We sell hand tools to refrigeration and air-conditioning fitters under several trade labels. We need a universal pipe flaring tool that opens the end of soft tube into a 45 degree flare on site.

1. Volume is 10,000 a year. The factory cost should stay under 45 dollars.
2. It takes soft copper, aluminium and brass tube with a 0.7 to 0.9 mm wall: 3/16, 1/4, 5/16, 3/8, 1/2 and 5/8 inch, and 6, 8, 10, 12 and 15 mm. Changing size must not need loose parts that a fitter can mix up or lose.
3. Flares are single, 45 degrees, to SAE J533. The largest is 19.7 mm across. The flare nut and the rest of the pipe are already behind the tool, so the finished flare must come out backwards through it.
4. A fitter must be able to repeat a flare without measuring it.
5. The tube must not slip while it is flared, even with refrigerant oil on it.
6. It is used in the hands, without a vice or wrench. No action may need more than 80 N at each of two finger holds.
7. Nothing may stay bent after a proof push of 2.5 kN along the tube.
8. Mass is at most 1.1 kg. It may come apart for stowing, but no piece may exceed 160 x 125 x 125 mm.
9. It lives in a van, damp and oily. The surface that forms the flare must still be smooth after 10,000 flares.

The designer's answer:

**1. What the tube asks of the tool**

The tubes run from 4.76 to 15.88 mm, and a 19.7 mm flare has to leave through whatever held the tube. I estimate 1.7 kN of push to flare 5/8 inch tube, still to be tested. The proof load is 2.5 kN.

Two opposed 90 degree notches touch a tube along four lines. With friction of 0.15, holding 1.7 kN takes a jaw force of 1.7 / (2.83 x 0.15) = 4 kN. That is the strength case for the clamp.

**2. One opening for eleven tubes**

A split bar with a hole for each size is the usual choice. If 8 mm shares the 5/16 inch hole, ten holes add up to 100 mm. Eleven 6 mm webs bring the bar to 166 mm before it has closing screws, so it breaks the 160 mm limit.

I use two facing notches that close on any size. Solid jaws with notches 21.4 mm wide would meet when the opening is still 21.4 / 1.414 = 15.1 mm. The jaws are therefore stacks of leaves that pass between each other. They close to 4.1 mm and open to 21.4 mm, or 21.35 mm after the play in the jaw's coupling.

Each stack has seven 1.1 mm jaw leaves. Spacers of 1.5 mm leave each moving jaw leaf 0.4 mm of play for strip tolerance. The moving stack ends in a 1 mm leaf, so it is 17.7 mm high in an 18.2 mm gap and slides freely.

**3. Teeth for large tube, smooth roots for small**

Large soft tube is likely to cave in before smooth notches reach 4 kN. From 3.5 to 10 mm from the notch's root, each flank is therefore ground to a tooth. A tube touches the flank at its own radius from the root, so 3/16 inch, 1/4 inch and 6 mm tube lie on smooth metal. The 5/16 inch and 8 mm sizes touch near the teeth's inner end. The teeth are there for 3/8 inch and up, where 28 of them bite about 0.1 mm. Grinding costs money, but oily tube decides it.

**4. Flaring in the air, sized by counting**

A countersunk seat would have to suit every diameter, and the meshed top leaves differ by 1.3 mm in height. So there is no seat. The tube is set level with the top plate, which lies on the top fixed leaf and is 4 mm thick. That thickness is the gauge. The fitter then counts 4 to 6 half-turns of a 1 mm pitch screw, and 7 for 5/8 inch tube.

Six would leave the 5/8 inch flare at about 18.9 mm. The seventh brings it to 18.9 + 0.5 x 1.414 = 19.6 mm. Its back then starts 3.5 + 0.41 x 0.8 = 3.8 mm below the plate's face, so a 3 mm plate would let it run into the jaws.

**5. Thin plates that carry the yoke**

Two identical plates, 106.5 x 30 x 4 mm, hold the stacks. The 22 mm opening leaves 4 mm webs. In tension they see 4,000 / (4 x 4 x 4) = 63 MPa.

The yoke's feet load the bottom one harder. At proof load each foot pulls 1,250 N on a web 4 x 4 mm in section and 23 mm long. That gives about 225 MPa if the load is spread and 340 MPa if it sits at the middle. In 3 mm plates it would be 400 to 600 MPa. The clamp's 63 MPa comes on top, so the 4 mm webs see up to about 400 MPa. Soft C45 yields near 340 MPa, which isn't enough even at 4 mm. So I temper the plates to 30 HRC, which yields near 750 MPa. The gauge needs the same 4 mm, so both plates still share one blank.

**6. A yoke that follows the tube**

One notch is fixed, so the tube's centre moves 7.9 mm between the smallest and largest inch sizes. A yoke fixed to the holder would miss it. Mine drops over the holder with 31 mm between its legs, twists 35 degrees clockwise and hooks 7 mm under the bottom plate. It can still slide lengthwise. The feed also turns clockwise, so it holds the yoke against its stop. Ramped pads limit the lift to 1 mm.

The yoke is 22 mm thick at the screw and thins to about 9 mm at the outer faces of its legs, which saves mass.

**7. Two screws for bare hands**

- **Feed, M14 x 1:** thread and cone friction together act at about 3.1 mm. So 1.7 kN x 3.1 mm = 5.3 N m, or 53 N at each wing with the fingers 100 mm apart.
- **Clamp, M10 x 1.25:** 4 kN x 1.38 mm = 5.5 N m, or 65 N at the middle of each bar grip, 84 mm apart. The 4.5 mm neck at its tip carries 4,000 / 15.9 = 252 MPa.
- Lead angles are 1.4 and 2.5 degrees, so both threads hold their setting.

The clamp screw's tip turns in a thrust piece, which pushes all the moving leaves and also draws them back.

**8. Making 10,000 a year**

- **Plates:** C45 strip, pierced and blanked, tempered flat, plated. One blank serves top and bottom.
- **Jaw leaves:** blanked from hardened spring strip. The teeth are ground after tumbling so that they stay sharp.
- **Spacers:** blanked from cold-rolled DC01. Both stacks use the same coils, so their pitches agree.
- **Thrust piece:** pressed and sintered, with no undercut along its height.
- **Nut block, yoke, wing handle:** investment cast, with only the working faces and holes machined. Cutting the yoke from solid would turn much of the block to chips, which the cost aim rules out.
- **Rivet and guide pin:** cold headed in soft steel, so that the second head can be formed in place.
- **Clamp screw:** headed, thread rolled, cross-drilled, hardened at the tip only.
- **Tommy bar:** drawn C45, with rolled knurl and grooves, zinc plated. Its end caps are moulded TPE.
- **Feed screw and cone:** turned. The cone is 100Cr6, hardened, ground and chromed.
- **Bought:** slotted spring pins to ISO 8752.

**9. Putting it together**

1. Lay the bottom plate in a nest, with the rivet up through it and the nut block on it.
2. Lay in the leaves alternately, fixed and sliding, so that the stacks are built meshed.
3. Pin the sliding stack and set the guide pin.
4. Run in the clamp screw and drop the thrust piece over its neck.
5. Add the top plate, drive the rear pins, then set the rivet and the nut block's ends.
6. Press in the tommy bar and push on its caps.
7. Run the feed screw into the yoke, pin the cone below and the handle above.
8. Lower the yoke over the holder and twist it.

**10. Check against the brief**

1. **Volume and cost:** not costed. Blanking, casting to shape, a shared plate and bought pins serve the aim. Tooth grinding works against it.
2. **Tube range:** met in size, 4.1 to 21.4 mm, with no parts to change.
3. **Flare:** the cone is 90 degrees included and 23 mm across. The way out is met at 21.35 mm through jaws and plates. Flare quality is to be tested. So is the size on 5/8 inch tube: 7 half-turns give an estimated 18.9 + 0.7 = 19.6 mm against 19.7 mm, and the 4 mm plate keeps that flare off the jaws. That counts on the wall shortening as it spreads. If it kept its full length, six would already give 15.88 + 3 x 1.414 = 20.1 mm and seven 20.8 mm, which is too large. Trial flares must confirm the count, starting from six.
4. **Repeatability:** to be tested. I estimate 7.0 to 19.6 mm flares over the inch sizes. There is no depth stop, and the largest ends its count only 4 - 3.8 = 0.2 mm above the jaws. Metric counts are still to be set.
5. **Grip:** to be tested. Half a turn past touch should hold 2.0 to 2.5 kN on 5/8 inch tube.
6. **Hand force:** 65 N clamping and 53 N flaring by calculation; to be confirmed on oily tube.
7. **Proof load:** to be tested. The plate webs are the weak point, at 290 to 400 MPa with the clamp's pull, against about 750 MPa when tempered.
8. **Mass and size:** met. 0.97 kg against 1.1 kg, and both units fit 160 x 125 x 125 mm: the holder is at most 142 mm long and 104 mm across its bar, and the yoke unit with its screw fully raised is about 134 x 110 x 57 mm.
9. **Wear and damp:** to be tested. The blackened parts need a film of oil.

Some points stay open. The teeth mark large tube, and the buyer has still to be asked whether that is allowed. Clamping squares 5/8 inch tube to about 15.6 x 16.1 mm, so its nut will be snug. If a nut can't slide up to the flare, the notches must be reshaped to keep the tube rounder. Forced to 2.5 kN, the feed needs nearly 8 N m, and the tube may draw down until its flare rests on the teeth. If it also creeps in normal flaring, the teeth must be changed to bite deeper.

design.py (build123d, millimetres) builds the pieces and their assembly, and ends with product, the parts list, where each made piece names the folder of its shop programs. Its other words: bodies: what moves as one, the first standing still; joins: how the copies of a body hold; joints: a tree, each at 0 in the pose drawn; after: joints that move first; holds_by: the pair that keeps a setting, or hand, or load; lifted: off the floor for this move; stops: copies that meet at the end of a range; loops: pins that close a linkage; order: each copy with the way it comes from, and how far; show: about six seconds of the product at work; set: formed after fitting; comes_out: pulls right out; along: threaded on before the wire is fixed; yearly: how many are made in a year; spec: the ratings, loads, sizes and flows of such a product; turn: leaves its place by turning.

FILE: design.py
"""Universal 45 degree flaring tool for soft tube of 3/16 to 5/8 inch: a laminated holder and a twist-lock yoke."""
from math import atan, cos, degrees, radians, sin, tan

from build123d import *


# Holder: it lies along x with its nose toward -x; x = 0 is the yoke's axis
# The tube is set level with the top plate. Its flare is rolled in the air above the jaws, on no seat, and is sized by 4 to 7 half-turns of the feed.
PLATE_T, PLATE_W, PLATE_ROLL = 4, 30, 0.4  # thick enough to keep the largest flare off the jaws; the die rolls the edges of the outer face
PLATE_REAR, NOSE_X, NOSE_R, NOSE_ANGLE = 39.5, -67, 9, 28
OPENING_W, OPENING_REAR, OPENING_FRONT = 22, 11.5, -11.5  # passes the 19.7 flare of 5/8 inch tube (SAE J533)
SLOT_W, SLOT_NECK, SLOT_END = 7.3, -15.7, -41
PARK_X, PARK_D = 17.5, 4  # parking hole for the cone's tip
NUT_X, NUT_FRONT, NUT_CORNER, NUT_REAR, NUT_W, NUT_FACE_W = -57.5, -64.5, -57, -51.5, 22, 11.5
SPIGOT_D, SPIGOT_BORE, SPIGOT_DEPTH = 7, 4.5, 3  # hollow ends of the nut block, rolled over the plates
RIVET_X, RIVET_D = 27, 5  # it draws both plates tight on the fixed stack
SET_D, SET_H = 8.4, 1.5  # the heads that are set over the plates
REAR_PIN_X, REAR_PIN_Y, REAR_PIN_D, REAR_PIN_L = 24, 9.3, 4, 24  # sunk in both plates, so that the yoke slides over them
HOLE_PLAY, SPIGOT_PLAY = 0.1, 0.3  # a punched hole over a headed rivet and over a cast spigot

# Jaws: two stacks of leaves that mesh
JAW_T, SPACER_T, PAIRS = 1.1, 1.5, 7  # each jaw leaf runs in the gap that a thicker spacer keeps, with room for the strip's tolerance
TOP_T = 1  # the thin top leaf keeps the sliding stack free between the plates
LEAF_W, LEAF_REAR, LEAF_FRONT = 29.6, 38, -38
APEX = 10  # each 90 degree notch from the axis, as set for 14 mm tube
TOOTH_FROM, TOOTH_TO, TOOTH_BEVEL = 3.5, 10, 45  # from the apex, each flank is bevelled on both faces to a tooth that bites tube of 5/16 inch and over
CREST_DROP = 0.2  # the tooth's crest lies so far under the leaf's top face, in the clean-cut band of the blanked edge
JAW_OPEN, JAW_CLOSE = 10.5, 14.2  # to 21.4 across the opening, and to 4.1: three quarters of a turn past the touch on 3/16 inch tube
THROAT, HORN_Y, HORN_X, HORN_ROOT = 10.7, 12.4, -7, 6  # the throat passes the largest flare; horns keep the open stacks meshed
SHOULDER_X, LEAF_PLAY = 20.5, 0.3  # the fixed spacers' shoulders stop the closed jaw
SET_BACK, SPACER_CHAMFER = 1.5, 4  # each spacer ends behind its notch, clear of the other jaw
GUIDE_X, GUIDE_D, GUIDE_HEAD_D, GUIDE_HEAD_H = -26.5, 4, 7, 4
GUIDE_CROWN_D, GUIDE_CROWN_H = 6, 1.2  # the domed step on its head
GUIDE_TAIL_D, GUIDE_TAIL_H = 6.6, 2  # riveted head in the bottom slot
STACK_PIN_X, STACK_PIN_Y, STACK_PIN_D, STACK_PIN_L = -25, 7, 3, 16  # one is driven flush with each face of the stack
SEAT_X, THRUST_PLAY = -30.5, 0.3  # floor and play of the T-slot that takes the thrust piece
THRUST_T, THRUST_W, EAR_W, POCKET_W = 3, 15, 20.6, 9.4  # its back, body and ears, and the pocket for the screw's button
HOOK_H = 10  # its hooks stand out of the stack, and stop the open jaw on the nut block

# Clamp screw, M10 x 1.25, and tommy bar
CLAMP_D, CLAMP_PITCH, CLAMP_L, CLAMP_BLANK_D = 10, 1.25, 58, 9.1  # the rolling blank, for a 6g thread
CLAMP_HEAD_D, CLAMP_HEAD_L, CLAMP_POINT_D = 14.5, 11, 8.4
CLAMP_THREAD = (12.5, 48)  # from the head's end
THREAD_LEAD = 0.3  # the mouths of the tapped holes are countersunk so far past the thread
NECK_D, NECK_L, BUTTON_L = 4.5, 5.3, 2.5
BAR_D, BAR_L, BAR_AT, BAR_HOLE = 6.9, 100, 5.5, 7
KNURL_D, KNURL_L = 7.08, 10  # holds the bar in the reamed hole of the screw's head
RING_D, RING_W, RING_AT = 6.1, 2, 6  # a groove near each end of the bar takes a bead in the cap
CAP_D, CAP_L, CAP_WALL, CAP_R, CAP_GRIP = 10.4, 19, 1.7, 3.5, 0.3

# Yoke
YOKE_GAP, BLOCK_OUT, BLOCK_T, BLOCK_H = 31, 28.5, 18, 39
FOOT_H, LIP_Z = 6, 35.5
LOCK_PLAY, PAD_INSET = 1, 0.5  # a ramped pad under each lip leaves the locked yoke this play up and down
TWIST, NOTCH_W = 35, 30.1  # the notches take the holder after this clockwise twist
RELIEF, RELIEF_H = 0.4, 2  # each milled seat runs in under the cast wall of its notch
LEG_IN, LEG_OUT, WINDOW_Y, WINDOW_Z, WINDOW_R, STEP_Z = 16, 27.5, 13.5, 58, 4, 41  # above their blocks the legs step inward
CROWN_Z, CROWN_R, BOSS_D, BOSS_Z, BOSS_SLOPE, BOSS_BLEND = 77, 9, 19, 79, 30, 8
YOKE_PLAN = [(0, 11.2), (8, 9.6), (16, 6.9), (29, 4.4)]  # y, half thickness
CAST_R, ROOT_R = 1.3, 1  # edges of the castings; where the legs meet their blocks

# Feed screw, M14 x 1, with handle and cone
FEED_D, FEED_PITCH, FEED_THREAD_L, FEED_END_D, FEED_END_L = 14, 1, 37.5, 12.5, 10  # the lowered cone reaches between the jaws, which keep the yoke from sliding off
HUB_BORE, HUB_DEPTH, HUB_CHAMFER, STEM_L, SLIP = 11, 13, 0.3, 12, 0.05  # the screw's stem in the hub
HUB_D, HUB_H, HUB_R, HUB_GAP = 21, 15, 2, 0.3
HANDLE_PIN_Z, HANDLE_PIN_D, HANDLE_PIN_L = 6.5, 4, 20
WING_Z, WING_ROOT_Y, WING_TIP_Y, WING_TIP_Z, SADDLE_Z = 6.5, 44, 57.5, 29, 20
HANDLE_PLAN = [(0, 10.1), (8, 8.2), (16, 5.6), (30, 4), (45, 3.7), (59, 3.6)]  # y, half thickness
CONE_D, CONE_RIM_H, CONE_TIP_D, COLLAR_D, COLLAR_H = 23, 1.2, 1.6, 15.5, 2  # 90 degree cone, for 45 degree flares to SAE J533
FACETS, FACET_ARC = 6, 40  # the facets roll the tube's wall outward
SOCKET_D, SOCKET_L, SOCKET_CHAMFER, SHANK_L = 8, 11.5, 0.6, 10  # the cone's shank in the screw
CONE_PIN_Z, CONE_PIN_D, CONE_PIN_L, CONE_PIN_ANGLE = 5.5, 4, 12, 20
CONE_HOLE = 4.3  # loose on the pin, so that the collar takes the thrust

# Sizes and places that follow
PAIR_T = JAW_T + SPACER_T
CREST_Z = JAW_T - CREST_DROP
GAP = PAIRS * PAIR_T
STACK_H = GAP - SPACER_T + TOP_T  # of the sliding stack
GUIDE_TOP = STACK_H + GUIDE_HEAD_H
PLATE_FACE = GAP / 2 + PLATE_T
STACK_Z = SET_H + PLATE_T
SCREW_Z = STACK_Z + GAP / 2
PAD_H = LIP_Z - FOOT_H - 2 * PLATE_FACE - LOCK_PLAY
STEP_TOP = STEP_Z + LEG_IN - WINDOW_Y
BOSS_FOOT = BOSS_D / 2 + (BOSS_Z - CROWN_Z) / tan(radians(BOSS_SLOPE))
NOSE_APEX = NOSE_X + NOSE_R - NOSE_R / sin(radians(NOSE_ANGLE))
TAPER_X = NOSE_APEX + PLATE_W / 2 / tan(radians(NOSE_ANGLE))
SIDE, TONGUE, CLEAR = LEAF_W / 2, THROAT - LEAF_PLAY, JAW_CLOSE + LEAF_PLAY
SPACER_NOSE = [(APEX + SET_BACK + SPACER_CHAMFER, TONGUE, 1), (APEX + SET_BACK, TONGUE - SPACER_CHAMFER, 1)]
TIP_X, HOOK_FRONT = SEAT_X - THRUST_T, NUT_REAR + JAW_OPEN
LIP_X, HOOK_X = TIP_X - THRUST_PLAY, TIP_X - BUTTON_L - THRUST_PLAY
MOUTH_Y, GROOVE_Y, HOOK_Y = THRUST_W / 2 + THRUST_PLAY, EAR_W / 2 + THRUST_PLAY, (NECK_D + THRUST_PLAY) / 2
NECK_AT = CLAMP_L - BUTTON_L - NECK_L
CLAMP_X = TIP_X - CLAMP_L
RING_Z = BAR_L / 2 - RING_AT
HANDLE_Z = BOSS_Z + HUB_GAP
STEM_AT = FEED_END_L + FEED_THREAD_L
FEED_Z, FEED_L = HANDLE_Z - STEM_AT, STEM_AT + STEM_L
CONE_BASE = -COLLAR_H - CONE_RIM_H
CONE_APEX = CONE_BASE - CONE_D / 2
FACET_SLOPE = degrees(atan(1 / cos(radians(FACET_ARC / 2))))
DRILL_POINT = tan(radians(31)) / 2
UP = (Align.CENTER, Align.CENTER, Align.MIN)


def both_sides(half):
    """An outline of corners (x, y, radius), from its half on +y."""
    return half + [(x, -y, r) for x, y, r in reversed(half) if y]


PLATE = both_sides([(PLATE_REAR, PLATE_W / 2, 2.5), (TAPER_X, PLATE_W / 2, 10), (NOSE_APEX, 0, NOSE_R)])
KEYHOLE = both_sides([(OPENING_REAR, OPENING_W / 2, 10.5), (OPENING_FRONT, OPENING_W / 2, 11), (SLOT_NECK, SLOT_W / 2, 1.5), (SLOT_END, SLOT_W / 2, 3.5)])
NUT = both_sides([(NUT_REAR, NUT_W / 2, 0.8), (NUT_CORNER, NUT_W / 2, 0.8), (NUT_FRONT, NUT_FACE_W / 2, 0.8)])
FIXED_JAW = both_sides([(LEAF_REAR, SIDE, 1.5), (HORN_ROOT, SIDE, 0.7), (HORN_ROOT, HORN_Y, 0.7), (HORN_X, HORN_Y, 0.7), (HORN_X, THROAT, 0.7),
                        (APEX - THROAT, THROAT, 2), (APEX, 0, 1.5)])
FIXED_SPACER = both_sides([(LEAF_REAR, SIDE, 1.5), (SHOULDER_X, SIDE, 0.8), (SHOULDER_X, TONGUE, 0.8)] + SPACER_NOSE)
T_SLOT = [(LEAF_FRONT, SIDE, 2.5), (LEAF_FRONT, MOUTH_Y, 0.7), (LIP_X, MOUTH_Y, 0.7), (LIP_X, GROOVE_Y, 0.7), (SEAT_X, GROOVE_Y, 0.7)]
SLIDING_JAW = both_sides([(-APEX, 0, 1.5), (THROAT - APEX, THROAT, 2), (SHOULDER_X - JAW_CLOSE, THROAT, 1), (SHOULDER_X - JAW_CLOSE, SIDE, 1)] + T_SLOT)
SLIDING_SPACER = both_sides([(-x, y, r) for x, y, r in reversed(SPACER_NOSE)] + [(HORN_X - CLEAR, TONGUE, 0.8), (HORN_X - CLEAR, HORN_Y + LEAF_PLAY, 0.8),
                             (HORN_ROOT - CLEAR, HORN_Y + LEAF_PLAY, 0.8), (HORN_ROOT - CLEAR, SIDE, 0.8)] + T_SLOT)
THRUST = both_sides([(SEAT_X, EAR_W / 2, 0.8), (TIP_X, EAR_W / 2, 0.8), (TIP_X, THRUST_W / 2, 0.5), (HOOK_FRONT, THRUST_W / 2, 1), (HOOK_FRONT, HOOK_Y, 0.5),
                     (HOOK_X, HOOK_Y, 0.2), (HOOK_X, POCKET_W / 2, 0.5), (TIP_X, POCKET_W / 2, 0.5)])
GUIDE_HEAD = [(GUIDE_D / 2, STACK_H), (GUIDE_HEAD_D / 2, STACK_H), (GUIDE_HEAD_D / 2, GUIDE_TOP - GUIDE_CROWN_H, 0.3),
              (GUIDE_CROWN_D / 2, GUIDE_TOP - GUIDE_CROWN_H), (GUIDE_CROWN_D / 2, GUIDE_TOP, 1), (0, GUIDE_TOP)]

# Holes: x, y, diameter
REAR_PINS = [(REAR_PIN_X, side * REAR_PIN_Y, REAR_PIN_D) for side in (-1, 1)]
STACK_PINS = [(STACK_PIN_X, side * STACK_PIN_Y, STACK_PIN_D) for side in (-1, 1)]
FIXED_HOLES = [(RIVET_X, 0, RIVET_D + HOLE_PLAY)] + REAR_PINS
PLATE_HOLES = [(NUT_X, 0, SPIGOT_D + SPIGOT_PLAY), (PARK_X, 0, PARK_D)] + FIXED_HOLES
SLIDING_HOLES = [(GUIDE_X, 0, GUIDE_D + HOLE_PLAY)] + STACK_PINS


def rounded(corners):
    """A sketch through corners (x, y) or (x, y, radius)."""
    with BuildSketch(mode=Mode.PRIVATE) as shape:
        with BuildLine():
            Polyline([corner[:2] for corner in corners], close=True)
        make_face()
        for x, y, radius in (corner for corner in corners if len(corner) == 3):
            fillet(shape.vertices().sort_by_distance((x, y, 0))[0], radius)
    return shape.sketch


def blanked(corners, holes, thickness):
    with BuildPart(mode=Mode.PRIVATE) as piece:
        with BuildSketch():
            add(rounded(corners))
            for x, y, d in holes:
                with Locations((x, y)):
                    Circle(d / 2, mode=Mode.SUBTRACT)
        extrude(amount=thickness, dir=(0, 0, 1))
    return piece.part


def revolved(section):
    """A round piece about z, from the corners (r, z) of its half section."""
    with BuildPart(mode=Mode.PRIVATE) as piece:
        with BuildSketch(Plane.XZ):
            add(rounded(section))
        revolve(axis=Axis.Z)
    return piece.part


def swelling(rows):
    """A plan that swells round the feed screw, from rows (y, half thickness)."""
    side = [(t, -y) for y, t in reversed(rows[1:])] + [(t, y) for y, t in rows]
    with BuildSketch(mode=Mode.PRIVATE) as plan:
        with BuildLine():
            rear, front = Spline(side), Spline([(-t, y) for t, y in side])
            Line(rear @ 0, front @ 0)
            Line(rear @ 1, front @ 1)
        make_face()
    return plan.sketch


def flank_edges(casting):
    front, rear = casting.faces().sort_by(SortBy.AREA)[-2:]
    return front.edges() + rear.edges()


def make_cover_plate():
    with BuildPart() as plate:
        add(blanked(PLATE, PLATE_HOLES, PLATE_T))
        fillet(plate.faces().sort_by(Axis.Z)[-1].outer_wire().edges(), PLATE_ROLL)
        add(blanked(KEYHOLE, [], PLATE_T), mode=Mode.SUBTRACT)
    return plate.part


def jaw_leaf(corners, holes, turn):
    """A large tube gives way before smooth flanks can hold it, so it lies on teeth; a small one lies on the smooth root."""
    flank = Plane(origin=(APEX, 0, CREST_Z), x_dir=(1, 1, 0), z_dir=(1, -1, 0))
    with BuildPart(mode=Mode.PRIVATE) as bevels:
        for rise in (CREST_DROP, -CREST_Z):
            with BuildSketch(flank.offset(-TOOTH_TO)):
                add(rounded([(0, 0), (abs(rise) / tan(radians(TOOTH_BEVEL)), rise), (0, rise)]))
            extrude(amount=TOOTH_TO - TOOTH_FROM, dir=flank.z_dir)
        mirror(about=Plane.XZ)
    with BuildPart(mode=Mode.PRIVATE) as leaf:
        add(blanked(corners, holes, JAW_T))
        add(bevels.part, rotation=(0, 0, turn), mode=Mode.SUBTRACT)
    return leaf.part


def make_fixed_jaw_leaf():
    return jaw_leaf(FIXED_JAW, FIXED_HOLES, 0)


def make_fixed_spacer_leaf():
    return blanked(FIXED_SPACER, FIXED_HOLES, SPACER_T)


def make_sliding_jaw_leaf():
    return jaw_leaf(SLIDING_JAW, SLIDING_HOLES, 180)


def make_sliding_spacer_leaf():
    return blanked(SLIDING_SPACER, SLIDING_HOLES, SPACER_T)


def make_sliding_top_leaf():
    return blanked(SLIDING_SPACER, SLIDING_HOLES, TOP_T)


def make_thrust_piece():
    """The screw's tip pushes its back onto all the sliding leaves; its hooks and ears draw them open."""
    with BuildPart() as piece:
        with BuildSketch(Plane.XZ):
            add(rounded([(SEAT_X, 0), (SEAT_X, STACK_H / 2), (LEAF_FRONT, STACK_H / 2), (LEAF_FRONT, HOOK_H / 2, 0.5), (HOOK_FRONT, HOOK_H / 2), (HOOK_FRONT, 0)]))
        extrude(amount=EAR_W, both=True)
        add(blanked(THRUST, [], STACK_H), mode=Mode.INTERSECT)
        mirror(about=Plane.XY)
    return piece.part


def make_guide_pin():
    tail = GUIDE_TAIL_D / 2
    return revolved([(0, -GUIDE_TAIL_H), (tail, -GUIDE_TAIL_H, 0.8), (tail, 0), (GUIDE_D / 2, 0)] + GUIDE_HEAD)


def make_rear_rivet():
    shank, head, top = RIVET_D / 2, SET_D / 2, PLATE_FACE + SET_H
    with BuildPart() as rivet:
        add(revolved([(0, 0), (shank, 0), (shank, PLATE_FACE), (head, PLATE_FACE), (head, top, 1), (0, top)]))
        mirror(about=Plane.XY)
    return rivet.part


def make_nut_block():
    spigot, bore, top = SPIGOT_D / 2, SPIGOT_BORE / 2, PLATE_FACE + SET_H
    with BuildPart() as block:
        with BuildSketch(), Locations((-NUT_X, 0)):
            add(rounded(NUT))
        extrude(amount=GAP / 2, dir=(0, 0, 1))
        add(revolved([(0, 0), (spigot, 0), (spigot, PLATE_FACE), (SET_D / 2, PLATE_FACE), (SET_D / 2, top, 0.8), (bore, top, 0.4),
                      (bore, top - SPIGOT_DEPTH), (0, top - SPIGOT_DEPTH - SPIGOT_BORE * DRILL_POINT)]))
        mirror(about=Plane.XY)
        with Locations(Location((NUT_FRONT - NUT_X, 0, 0), (0, -90, 0))):
            CounterSinkHole(CLAMP_D / 2, CLAMP_D / 2 + THREAD_LEAD, counter_sink_angle=90)
    return block.part


def make_clamp_screw():
    head, blank, major, point, neck = CLAMP_HEAD_D / 2, CLAMP_BLANK_D / 2, CLAMP_D / 2, CLAMP_POINT_D / 2, NECK_D / 2
    start, end = CLAMP_THREAD
    with BuildPart() as screw:
        add(revolved([(0, 0), (head, 0, 0.5), (head, CLAMP_HEAD_L, 0.5), (blank, CLAMP_HEAD_L, 0.5), (blank, start), (major, start), (major, end), (blank, end),
                      (point, end + 1), (point, NECK_AT), (neck, NECK_AT), (neck, NECK_AT + NECK_L), (point, NECK_AT + NECK_L), (point, CLAMP_L, 0.4), (0, CLAMP_L)]))
        with Locations(Location((0, 0, BAR_AT), (90, 0, 0))):
            Hole(BAR_HOLE / 2)
    return screw.part


def make_tommy_bar():
    with BuildPart() as bar:
        Cylinder(BAR_D / 2, BAR_L)
        chamfer(bar.edges().filter_by(GeomType.CIRCLE), 0.5)
        Cylinder(KNURL_D / 2, KNURL_L)
        with BuildSketch(Plane.XZ), Locations((RING_D / 2, 0)), GridLocations(0, 2 * RING_Z, 1, 2):
            Rectangle(BAR_D, RING_W, align=(Align.MIN, Align.CENTER))
        revolve(axis=Axis.Z, mode=Mode.SUBTRACT)
    return bar.part


def make_end_cap():
    depth, bore, draft = CAP_L - CAP_WALL, (BAR_D - CAP_GRIP) / 2, tan(radians(0.6))
    bead = [(r, depth - RING_AT + z * RING_W) for r, z in ((bore, 0.5), (RING_D / 2, 0.25), (RING_D / 2, -0.25), (bore, -0.5))]
    return revolved([(bore + (depth - RING_AT) * draft, 0), (CAP_D / 2, 0), (CAP_D / 2 - CAP_L * draft, CAP_L, CAP_R), (0, CAP_L), (0, depth),
                     (bore - RING_AT * draft, depth, 0.5), *bead])


def notch(foot, lip=LIP_Z, width=NOTCH_W):
    """The room that the holder takes out of the legs when the yoke is locked."""
    with BuildPart(mode=Mode.PRIVATE) as room:
        with Locations(Location((0, 0, foot), (0, 0, TWIST))):
            Box(2 * BLOCK_OUT, width, lip - foot, align=UP)
    return room.part


def yoke_casting(foot=FOOT_H):
    inner = YOKE_GAP / 2
    window = [(LEG_IN, 0), (LEG_IN, STEP_Z, 2), (WINDOW_Y, STEP_TOP, 3), (WINDOW_Y, WINDOW_Z, WINDOW_R)]
    blocks = GridLocations(0, inner + BLOCK_OUT, 1, 2)
    with BuildPart(mode=Mode.PRIVATE) as arch:
        add(revolved([(0, FOOT_H), (LEG_OUT, FOOT_H), (LEG_OUT, CROWN_Z, CROWN_R), (BOSS_FOOT, CROWN_Z, BOSS_BLEND), (BOSS_D / 2, BOSS_Z), (0, BOSS_Z)]))
        with BuildSketch(Plane.YZ):
            add(rounded(window + [(-y, *rest) for y, *rest in reversed(window)]))
        extrude(amount=LEG_OUT, both=True, mode=Mode.SUBTRACT)
        extrude(swelling(YOKE_PLAN), BOSS_Z + 1, dir=(0, 0, 1), mode=Mode.INTERSECT)
        fillet(flank_edges(arch).filter_by_position(Axis.Z, FOOT_H + 1, BOSS_Z), CAST_R)
    with BuildPart(mode=Mode.PRIVATE) as yoke:
        with blocks:
            Box(BLOCK_T, BLOCK_OUT - inner, BLOCK_H, align=UP)
        fillet(yoke.edges(), CAST_R)
        add(arch.part)
        fillet(yoke.edges(Select.NEW).filter_by_position(Axis.Z, LIP_Z, BLOCK_H + 1), ROOT_R)
        add(notch(foot), mode=Mode.SUBTRACT)
        with BuildSketch(Plane.XY.offset(LIP_Z)), blocks:
            Rectangle(BLOCK_T - 2 * PAD_INSET, BLOCK_OUT - inner - 2 * PAD_INSET)
        extrude(amount=-PAD_H, taper=45)
    return yoke.part


def make_yoke():
    with BuildPart() as yoke:
        add(yoke_casting())
        add(notch(FOOT_H, FOOT_H + RELIEF_H, NOTCH_W + 2 * RELIEF), mode=Mode.SUBTRACT)
        with Locations((0, 0, BOSS_Z)):
            CounterSinkHole(FEED_D / 2, FEED_D / 2 + THREAD_LEAD, counter_sink_angle=90)
    return yoke.part

def handle_casting():
    with BuildPart(mode=Mode.PRIVATE) as handle:
        with BuildSketch(Plane.YZ):
            add(rounded([(-WING_ROOT_Y, WING_Z, 2), (WING_ROOT_Y, WING_Z, 2), (WING_TIP_Y, WING_TIP_Z, 2.5), (0, SADDLE_Z, 100), (-WING_TIP_Y, WING_TIP_Z, 2.5)]))
        extrude(amount=HUB_D, both=True)
        extrude(swelling(HANDLE_PLAN), WING_TIP_Z, dir=(0, 0, 1), mode=Mode.INTERSECT)
        fillet(flank_edges(handle), CAST_R)
        Cone(HUB_D / 2, HUB_D / 2 - 1, HUB_H, align=UP)
        fillet(handle.edges(Select.NEW), HUB_R)
    return handle.part


def make_wing_handle():
    bore = HUB_BORE / 2
    with BuildPart() as handle:
        add(handle_casting())
        add(revolved([(0, 0), (bore + HUB_CHAMFER, 0), (bore, HUB_CHAMFER), (bore, HUB_DEPTH), (0, HUB_DEPTH + HUB_BORE * DRILL_POINT)]), mode=Mode.SUBTRACT)
        with Locations(Location((0, 0, HANDLE_PIN_Z), (0, 90, 0))):
            Hole(HANDLE_PIN_D / 2)
    return handle.part

def make_feed_screw():
    socket, end, major, stem = SOCKET_D / 2, FEED_END_D / 2, FEED_D / 2, (HUB_BORE - SLIP) / 2
    lead = major - end
    with BuildPart() as screw:
        add(revolved([(0, SOCKET_L + SOCKET_D * DRILL_POINT), (socket, SOCKET_L), (socket, SOCKET_CHAMFER), (socket + SOCKET_CHAMFER, 0), (end - 0.3, 0), (end, 0.3),
                      (end, FEED_END_L - lead), (major, FEED_END_L), (major, STEM_AT - lead), (end, STEM_AT), (stem, STEM_AT),
                      (stem, FEED_L - 0.5), (stem - 0.5, FEED_L), (0, FEED_L)]))
        with Locations(Location((0, 0, STEM_AT + HANDLE_PIN_Z), (0, 90, 0))):
            Hole(HANDLE_PIN_D / 2)
        with Locations(Rot(0, 0, CONE_PIN_ANGLE) * Location((0, 0, CONE_PIN_Z), (0, 90, 0))):
            Hole(CONE_PIN_D / 2)
    return screw.part


def make_cone():
    shank, collar, rim, tip = (SOCKET_D - SLIP) / 2, COLLAR_D / 2, CONE_D / 2, CONE_TIP_D / 2
    with BuildPart() as cone:
        add(revolved([(0, CONE_APEX + tip), (tip, CONE_APEX + tip), (rim, CONE_BASE), (rim, -COLLAR_H), (collar, -COLLAR_H, 0.5), (collar, -0.3), (collar - 0.3, 0),
                      (shank, 0, 0.5), (shank, SHANK_L - 0.5), (shank - 0.5, SHANK_L), (0, SHANK_L)]))
        with Locations((0, 0, CONE_APEX)), PolarLocations(0, FACETS), Locations(Rot(0, -FACET_SLOPE, 0)):
            Box(CONE_D, CONE_D, CONE_D / 4, align=(Align.MIN, Align.CENTER, Align.MAX), mode=Mode.SUBTRACT)
        with Locations(Location((0, 0, CONE_PIN_Z), (0, 90, 0))):
            Hole(CONE_HOLE / 2)
    return cone.part


def make_spring_pin(d, length):
    """ISO 8752, as fitted."""
    wall = 0.2 * d
    with BuildPart() as pin:
        Cylinder(d / 2, length)
        chamfer(pin.edges().filter_by(GeomType.CIRCLE), 0.19 * d, wall / 2)
        Hole(d / 2 - wall)
        with Locations((0, -d / 2, 0)):
            Box(0.12 * d, d, length, mode=Mode.SUBTRACT)
    return pin.part


if __name__ == "__main__":
    plate, cap = make_cover_plate(), make_end_cap()
    fixed_jaw, fixed_spacer = make_fixed_jaw_leaf(), make_fixed_spacer_leaf()
    sliding_jaw, sliding_spacer = make_sliding_jaw_leaf(), make_sliding_spacer_leaf()
    rear_pin, stack_pin = make_spring_pin(REAR_PIN_D, REAR_PIN_L), make_spring_pin(STACK_PIN_D, STACK_PIN_L)
    levels, lift = [STACK_Z + k * PAIR_T for k in range(PAIRS)], (SPACER_T - JAW_T) / 2
    bar = Location((CLAMP_X + BAR_AT, 0, SCREW_Z), (90, 0, 0))
    cone = Location((0, 0, FEED_Z), (0, 0, CONE_PIN_ANGLE))
    assembly = Compound(children=[
        *[Location((0, 0, z), (turn, 0, 0)) * plate for z, turn in ((STACK_Z, 180), (STACK_Z + GAP, 0))],  # Cover plate
        Pos(NUT_X, 0, SCREW_Z) * make_nut_block(),  # Nut block-1
        Pos(RIVET_X, 0, SCREW_Z) * make_rear_rivet(),  # Rear rivet-1
        *[Pos(0, 0, z) * fixed_spacer for z in levels],  # Fixed spacer leaf
        *[Pos(0, 0, z + SPACER_T) * fixed_jaw for z in levels],  # Fixed jaw leaf
        *[Pos(x, y, SCREW_Z) * rear_pin for x, y, _ in REAR_PINS],  # Rear pin
        *[Pos(0, 0, z + lift) * sliding_jaw for z in levels],  # Sliding jaw leaf
        *[Pos(0, 0, z + lift + JAW_T) * sliding_spacer for z in levels[:-1]],  # Sliding spacer leaf
        Pos(0, 0, levels[-1] + lift + JAW_T) * make_sliding_top_leaf(),  # Sliding top leaf-1
        *[Pos(x, y, STACK_Z + lift + z) * stack_pin for (x, y, _), z in zip(STACK_PINS, (STACK_PIN_L / 2, STACK_H - STACK_PIN_L / 2))],  # Stack pin
        Pos(GUIDE_X, 0, STACK_Z + lift) * make_guide_pin(),  # Guide pin-1
        Pos(0, 0, STACK_Z + STACK_H / 2) * make_thrust_piece(),  # Thrust piece-1
        Location((CLAMP_X, 0, SCREW_Z), (0, 90, 0)) * make_clamp_screw(),  # Clamp screw-1
        bar * make_tommy_bar(),  # Tommy bar-1
        *[bar * Rot(turn, 0, 0) * Pos(0, 0, BAR_L / 2 + CAP_WALL - CAP_L) * cap for turn in (0, 180)],  # End cap
        Pos(0, 0, 0) * make_yoke(),  # Yoke-1
        Pos(0, 0, FEED_Z) * make_feed_screw(),  # Feed screw-1
        cone * make_cone(),  # Cone-1
        cone * Location((0, 0, CONE_PIN_Z), (0, 90, 0)) * make_spring_pin(CONE_PIN_D, CONE_PIN_L),  # Cone pin-1
        Pos(0, 0, HANDLE_Z) * make_wing_handle(),  # Wing handle-1
        Location((0, 0, HANDLE_Z + HANDLE_PIN_Z), (0, 90, 0)) * make_spring_pin(HANDLE_PIN_D, HANDLE_PIN_L),  # Handle pin-1
    ])

BLACK, SATIN = "blackened steel", "satin chrome"
ABOVE, BELOW, NOSE = [0, 0, 1], [0, 0, -1], [-1, 0, 0]
FEED_UP, FEED_DOWN = (FEED_Z - WINDOW_Z) / FEED_PITCH * 360, HUB_GAP / FEED_PITCH * 360
FEET_BEAR = FOOT_H - SET_H  # the yoke is this far down when its feet bear on the bottom plate
LOCK_DROP = FEET_BEAR + LOCK_PLAY / 2
LEGS_LAND = STEP_Z + LEG_IN - PLATE_W / 2 - SCREW_Z - PLATE_FACE  # unlocked, the yoke drops until the steps of its legs lie on the top plate
FIXED = [f"Fixed {kind} leaf-{k + 1}" for k in range(PAIRS) for kind in ("spacer", "jaw")]
SLIDING = [f"Sliding {kind} leaf-{k + 1}" for k in range(PAIRS) for kind in ("jaw", "spacer")][:-1] + ["Sliding top leaf-1"]


def spring_pin(d, length):
    return {"bought": f"slotted spring pin ISO 8752 {d} x {length}, heavy duty", "material": "spring steel", "finish": BLACK}


def thread(male, d, pitch, start, end):
    return [{"male": male, "d": d, "pitch": pitch, "from": start, "to": end}]


def put(copies, way, travel):
    return {"put": copies, "from": way, "travel": travel}


product = {
    "name": "Universal tube flaring tool",
    "yearly": 10000,
    "pieces": {
        "Cover plate": {"folder": "cover_plate", "material": "steel C45", "finish": "chrome"},
        "Fixed jaw leaf": {"folder": "fixed_jaw_leaf", "material": "spring steel", "finish": BLACK},
        "Fixed spacer leaf": {"folder": "fixed_spacer_leaf", "material": "steel DC01", "finish": BLACK},
        "Sliding jaw leaf": {"folder": "sliding_jaw_leaf", "material": "spring steel", "finish": BLACK},
        "Sliding spacer leaf": {"folder": "sliding_spacer_leaf", "material": "steel DC01", "finish": BLACK},
        "Sliding top leaf": {"folder": "sliding_top_leaf", "material": "steel DC01", "finish": BLACK},
        "Thrust piece": {"folder": "thrust_piece", "material": "sintered steel", "finish": BLACK},
        "Guide pin": {"folder": "guide_pin", "material": "cold-heading steel C10C", "finish": "nickel", "set": True},
        "Rear rivet": {"folder": "rear_rivet", "material": "cold-heading steel C10C", "finish": BLACK, "set": True},
        "Nut block": {"folder": "nut_block", "material": "case-hardening steel 16MnCr5", "finish": BLACK, "set": True,
                      "threads": thread(False, CLAMP_D, CLAMP_PITCH, [NUT_FRONT - NUT_X, 0, 0], [NUT_REAR - NUT_X, 0, 0])},
        "Clamp screw": {"folder": "clamp_screw", "material": "bolt steel 23MnB4", "finish": BLACK,
                        "threads": thread(True, CLAMP_D, CLAMP_PITCH, *[[0, 0, z] for z in CLAMP_THREAD])},
        "Tommy bar": {"folder": "tommy_bar", "material": "steel C45", "finish": "zinc steel"},
        "End cap": {"folder": "end_cap", "material": "TPE", "finish": "black plastic"},
        "Yoke": {"folder": "yoke", "material": "cast steel", "finish": SATIN, "threads": thread(False, FEED_D, FEED_PITCH, [0, 0, WINDOW_Z], [0, 0, BOSS_Z])},
        "Feed screw": {"folder": "feed_screw", "material": "alloy steel 42CrMo4", "finish": BLACK,
                       "threads": thread(True, FEED_D, FEED_PITCH, [0, 0, FEED_END_L], [0, 0, STEM_AT])},
        "Cone": {"folder": "cone", "material": "bearing steel 100Cr6", "finish": "chrome"},
        "Wing handle": {"folder": "wing_handle", "material": "cast steel", "finish": SATIN},
        "Rear pin": spring_pin(REAR_PIN_D, REAR_PIN_L),
        "Stack pin": spring_pin(STACK_PIN_D, STACK_PIN_L),
        "Cone pin": spring_pin(CONE_PIN_D, CONE_PIN_L),
        "Handle pin": spring_pin(HANDLE_PIN_D, HANDLE_PIN_L),
    },
    "bodies": {
        "holder": ["Cover plate-1"],
        "sliding jaw": SLIDING + ["Stack pin-1", "Stack pin-2", "Guide pin-1", "Thrust piece-1"],
        "clamp screw": ["Clamp screw-1", "Tommy bar-1", "End cap-1", "End cap-2"],
        "yoke": ["Yoke-1"],
        "feed screw": ["Feed screw-1", "Cone-1", "Cone pin-1", "Wing handle-1", "Handle pin-1"],
    },
    "joins": [
        *[[rivet, f"Cover plate-{k}", "stake"] for rivet in ("Nut block-1", "Rear rivet-1") for k in (1, 2)],
        *[[f"Rear pin-{k}", copy, "press"] for k in (1, 2) for copy in ["Cover plate-1", "Cover plate-2"] + FIXED],
        *[[f"Stack pin-{k}", copy, "press"] for k, leaves in ((1, SLIDING[:-2]), (2, SLIDING[1:])) for copy in leaves],
        ["Guide pin-1", SLIDING[0], "stake"],
        ["Tommy bar-1", "Clamp screw-1", "press"],
        *[[f"End cap-{k}", "Tommy bar-1", "snap"] for k in (1, 2)],  # the bead, in its groove
        ["Cone pin-1", "Feed screw-1", "press"],  # the pin keeps and turns the cone, which is loose on it
        *[["Handle pin-1", copy, "press"] for copy in ("Feed screw-1", "Wing handle-1")],
    ],
    "joints": [
        {"name": "clamp", "type": "screw", "on": "holder", "moves": "clamp screw", "at": [NUT_X, 0, SCREW_Z], "axis": [1, 0, 0], "pitch": CLAMP_PITCH,
         "range": [-JAW_OPEN / CLAMP_PITCH * 360, JAW_CLOSE / CLAMP_PITCH * 360], "after": {"feed": FEED_UP}, "lifted": True},
        {"name": "jaw", "type": "slide", "on": "holder", "moves": "sliding jaw", "at": [GUIDE_X, 0, SCREW_Z], "axis": [1, 0, 0],
         "range": [-JAW_OPEN, JAW_CLOSE], "after": {"feed": FEED_UP}},
        # the yoke also slides freely along the holder, as the cone finds the tube (x = -1.2 for 5/8 inch to 6.6 for 3/16) or the parking hole
        {"name": "lock", "type": "turn-slide", "on": "holder", "moves": "yoke", "at": [0, 0, SCREW_Z], "axis": BELOW,
         "range": {"slide": [-30, LEGS_LAND], "turn": [0, TWIST]}, "after": {"feed": FEED_UP, "lock.slide": LOCK_DROP},
         "comes_out": True, "lifted": True, "holds_by": "hand"},  # a hand twists it on; the feed's own torque and thrust then hold it on its stop and feet
        {"name": "feed", "type": "screw", "on": "yoke", "moves": "feed screw", "at": [0, 0, BOSS_Z], "axis": BELOW, "pitch": FEED_PITCH, "range": [FEED_UP, FEED_DOWN]},
    ],
    "loops": [{"between": ["sliding jaw", "clamp screw"], "type": "slot", "along": ABOVE, "at": [HOOK_X, 0, SCREW_Z], "axis": [1, 0, 0]}],
    "stops": [
        {"joint": "jaw", "at": -JAW_OPEN, "between": ["Thrust piece-1", "Nut block-1"]},
        {"joint": "jaw", "at": JAW_CLOSE, "between": ["Sliding jaw leaf-4", "Fixed spacer leaf-4"]},
        {"joint": "lock.turn", "at": TWIST, "between": ["Yoke-1", "Cover plate-1"]},
        {"joint": "feed", "at": FEED_UP, "between": ["Cone-1", "Yoke-1"]},
        {"joint": "feed", "at": FEED_DOWN, "between": ["Wing handle-1", "Yoke-1"]},
    ],
    "order": [  # the holder is built layer by layer, in a nest that keeps the leaves in line by their outlines
        {"put": ["Cover plate-1"]},
        put(["Rear rivet-1"], BELOW, 35),
        put(["Nut block-1"], ABOVE, 10),
        *[put([leaf], ABOVE, 30) for layer in zip(FIXED, SLIDING) for leaf in layer],
        put(["Stack pin-1", "Stack pin-2", "Guide pin-1"], ABOVE, 30),
        put(["Clamp screw-1"], NOSE, 40),
        put(["Thrust piece-1"], ABOVE, 25),
        put(["Cover plate-2"], ABOVE, 15),
        put(["Rear pin-1", "Rear pin-2"], ABOVE, 30),
        put(["Tommy bar-1"], [0, -1, 0], 65),
        put(["End cap-1"], [0, -1, 0], 25),
        put(["End cap-2"], [0, 1, 0], 25),
        {"group": "yoke unit", "steps": [{"put": ["Yoke-1"]}, put(["Feed screw-1"], ABOVE, 50), put(["Cone-1"], BELOW, 45),
                                         put(["Cone pin-1"], [-cos(radians(CONE_PIN_ANGLE)), -sin(radians(CONE_PIN_ANGLE)), 0], 20),
                                         put(["Wing handle-1"], ABOVE, 20), put(["Handle pin-1"], NOSE, 25)]},
        put(["@yoke unit"], ABOVE, 35),
    ],
    "show": [
        {"move": {"feed": -13 * 360}, "seconds": 1.5},
        {"move": {"clamp": -5 * 360}, "seconds": 1},
        {"move": {"clamp": 0}, "seconds": 1},
        {"move": {"lock.slide": LOCK_DROP}, "seconds": 0.4},
        {"move": {"lock.turn": TWIST}, "seconds": 0.6},
        {"move": {"lock.slide": FEET_BEAR, "feed": -5 * 360}, "seconds": 1.8},
    ],
    "spec": {
        "grams": 970,
        "work": [{"drive": "clamp", "by": "hand", "out": "jaw", "travel": JAW_OPEN + JAW_CLOSE, "newtons": 4000}],
        "loads": [{"joint": "feed", "newton_metres": 8}, {"joint": "clamp", "newton_metres": 8}],
    },
}
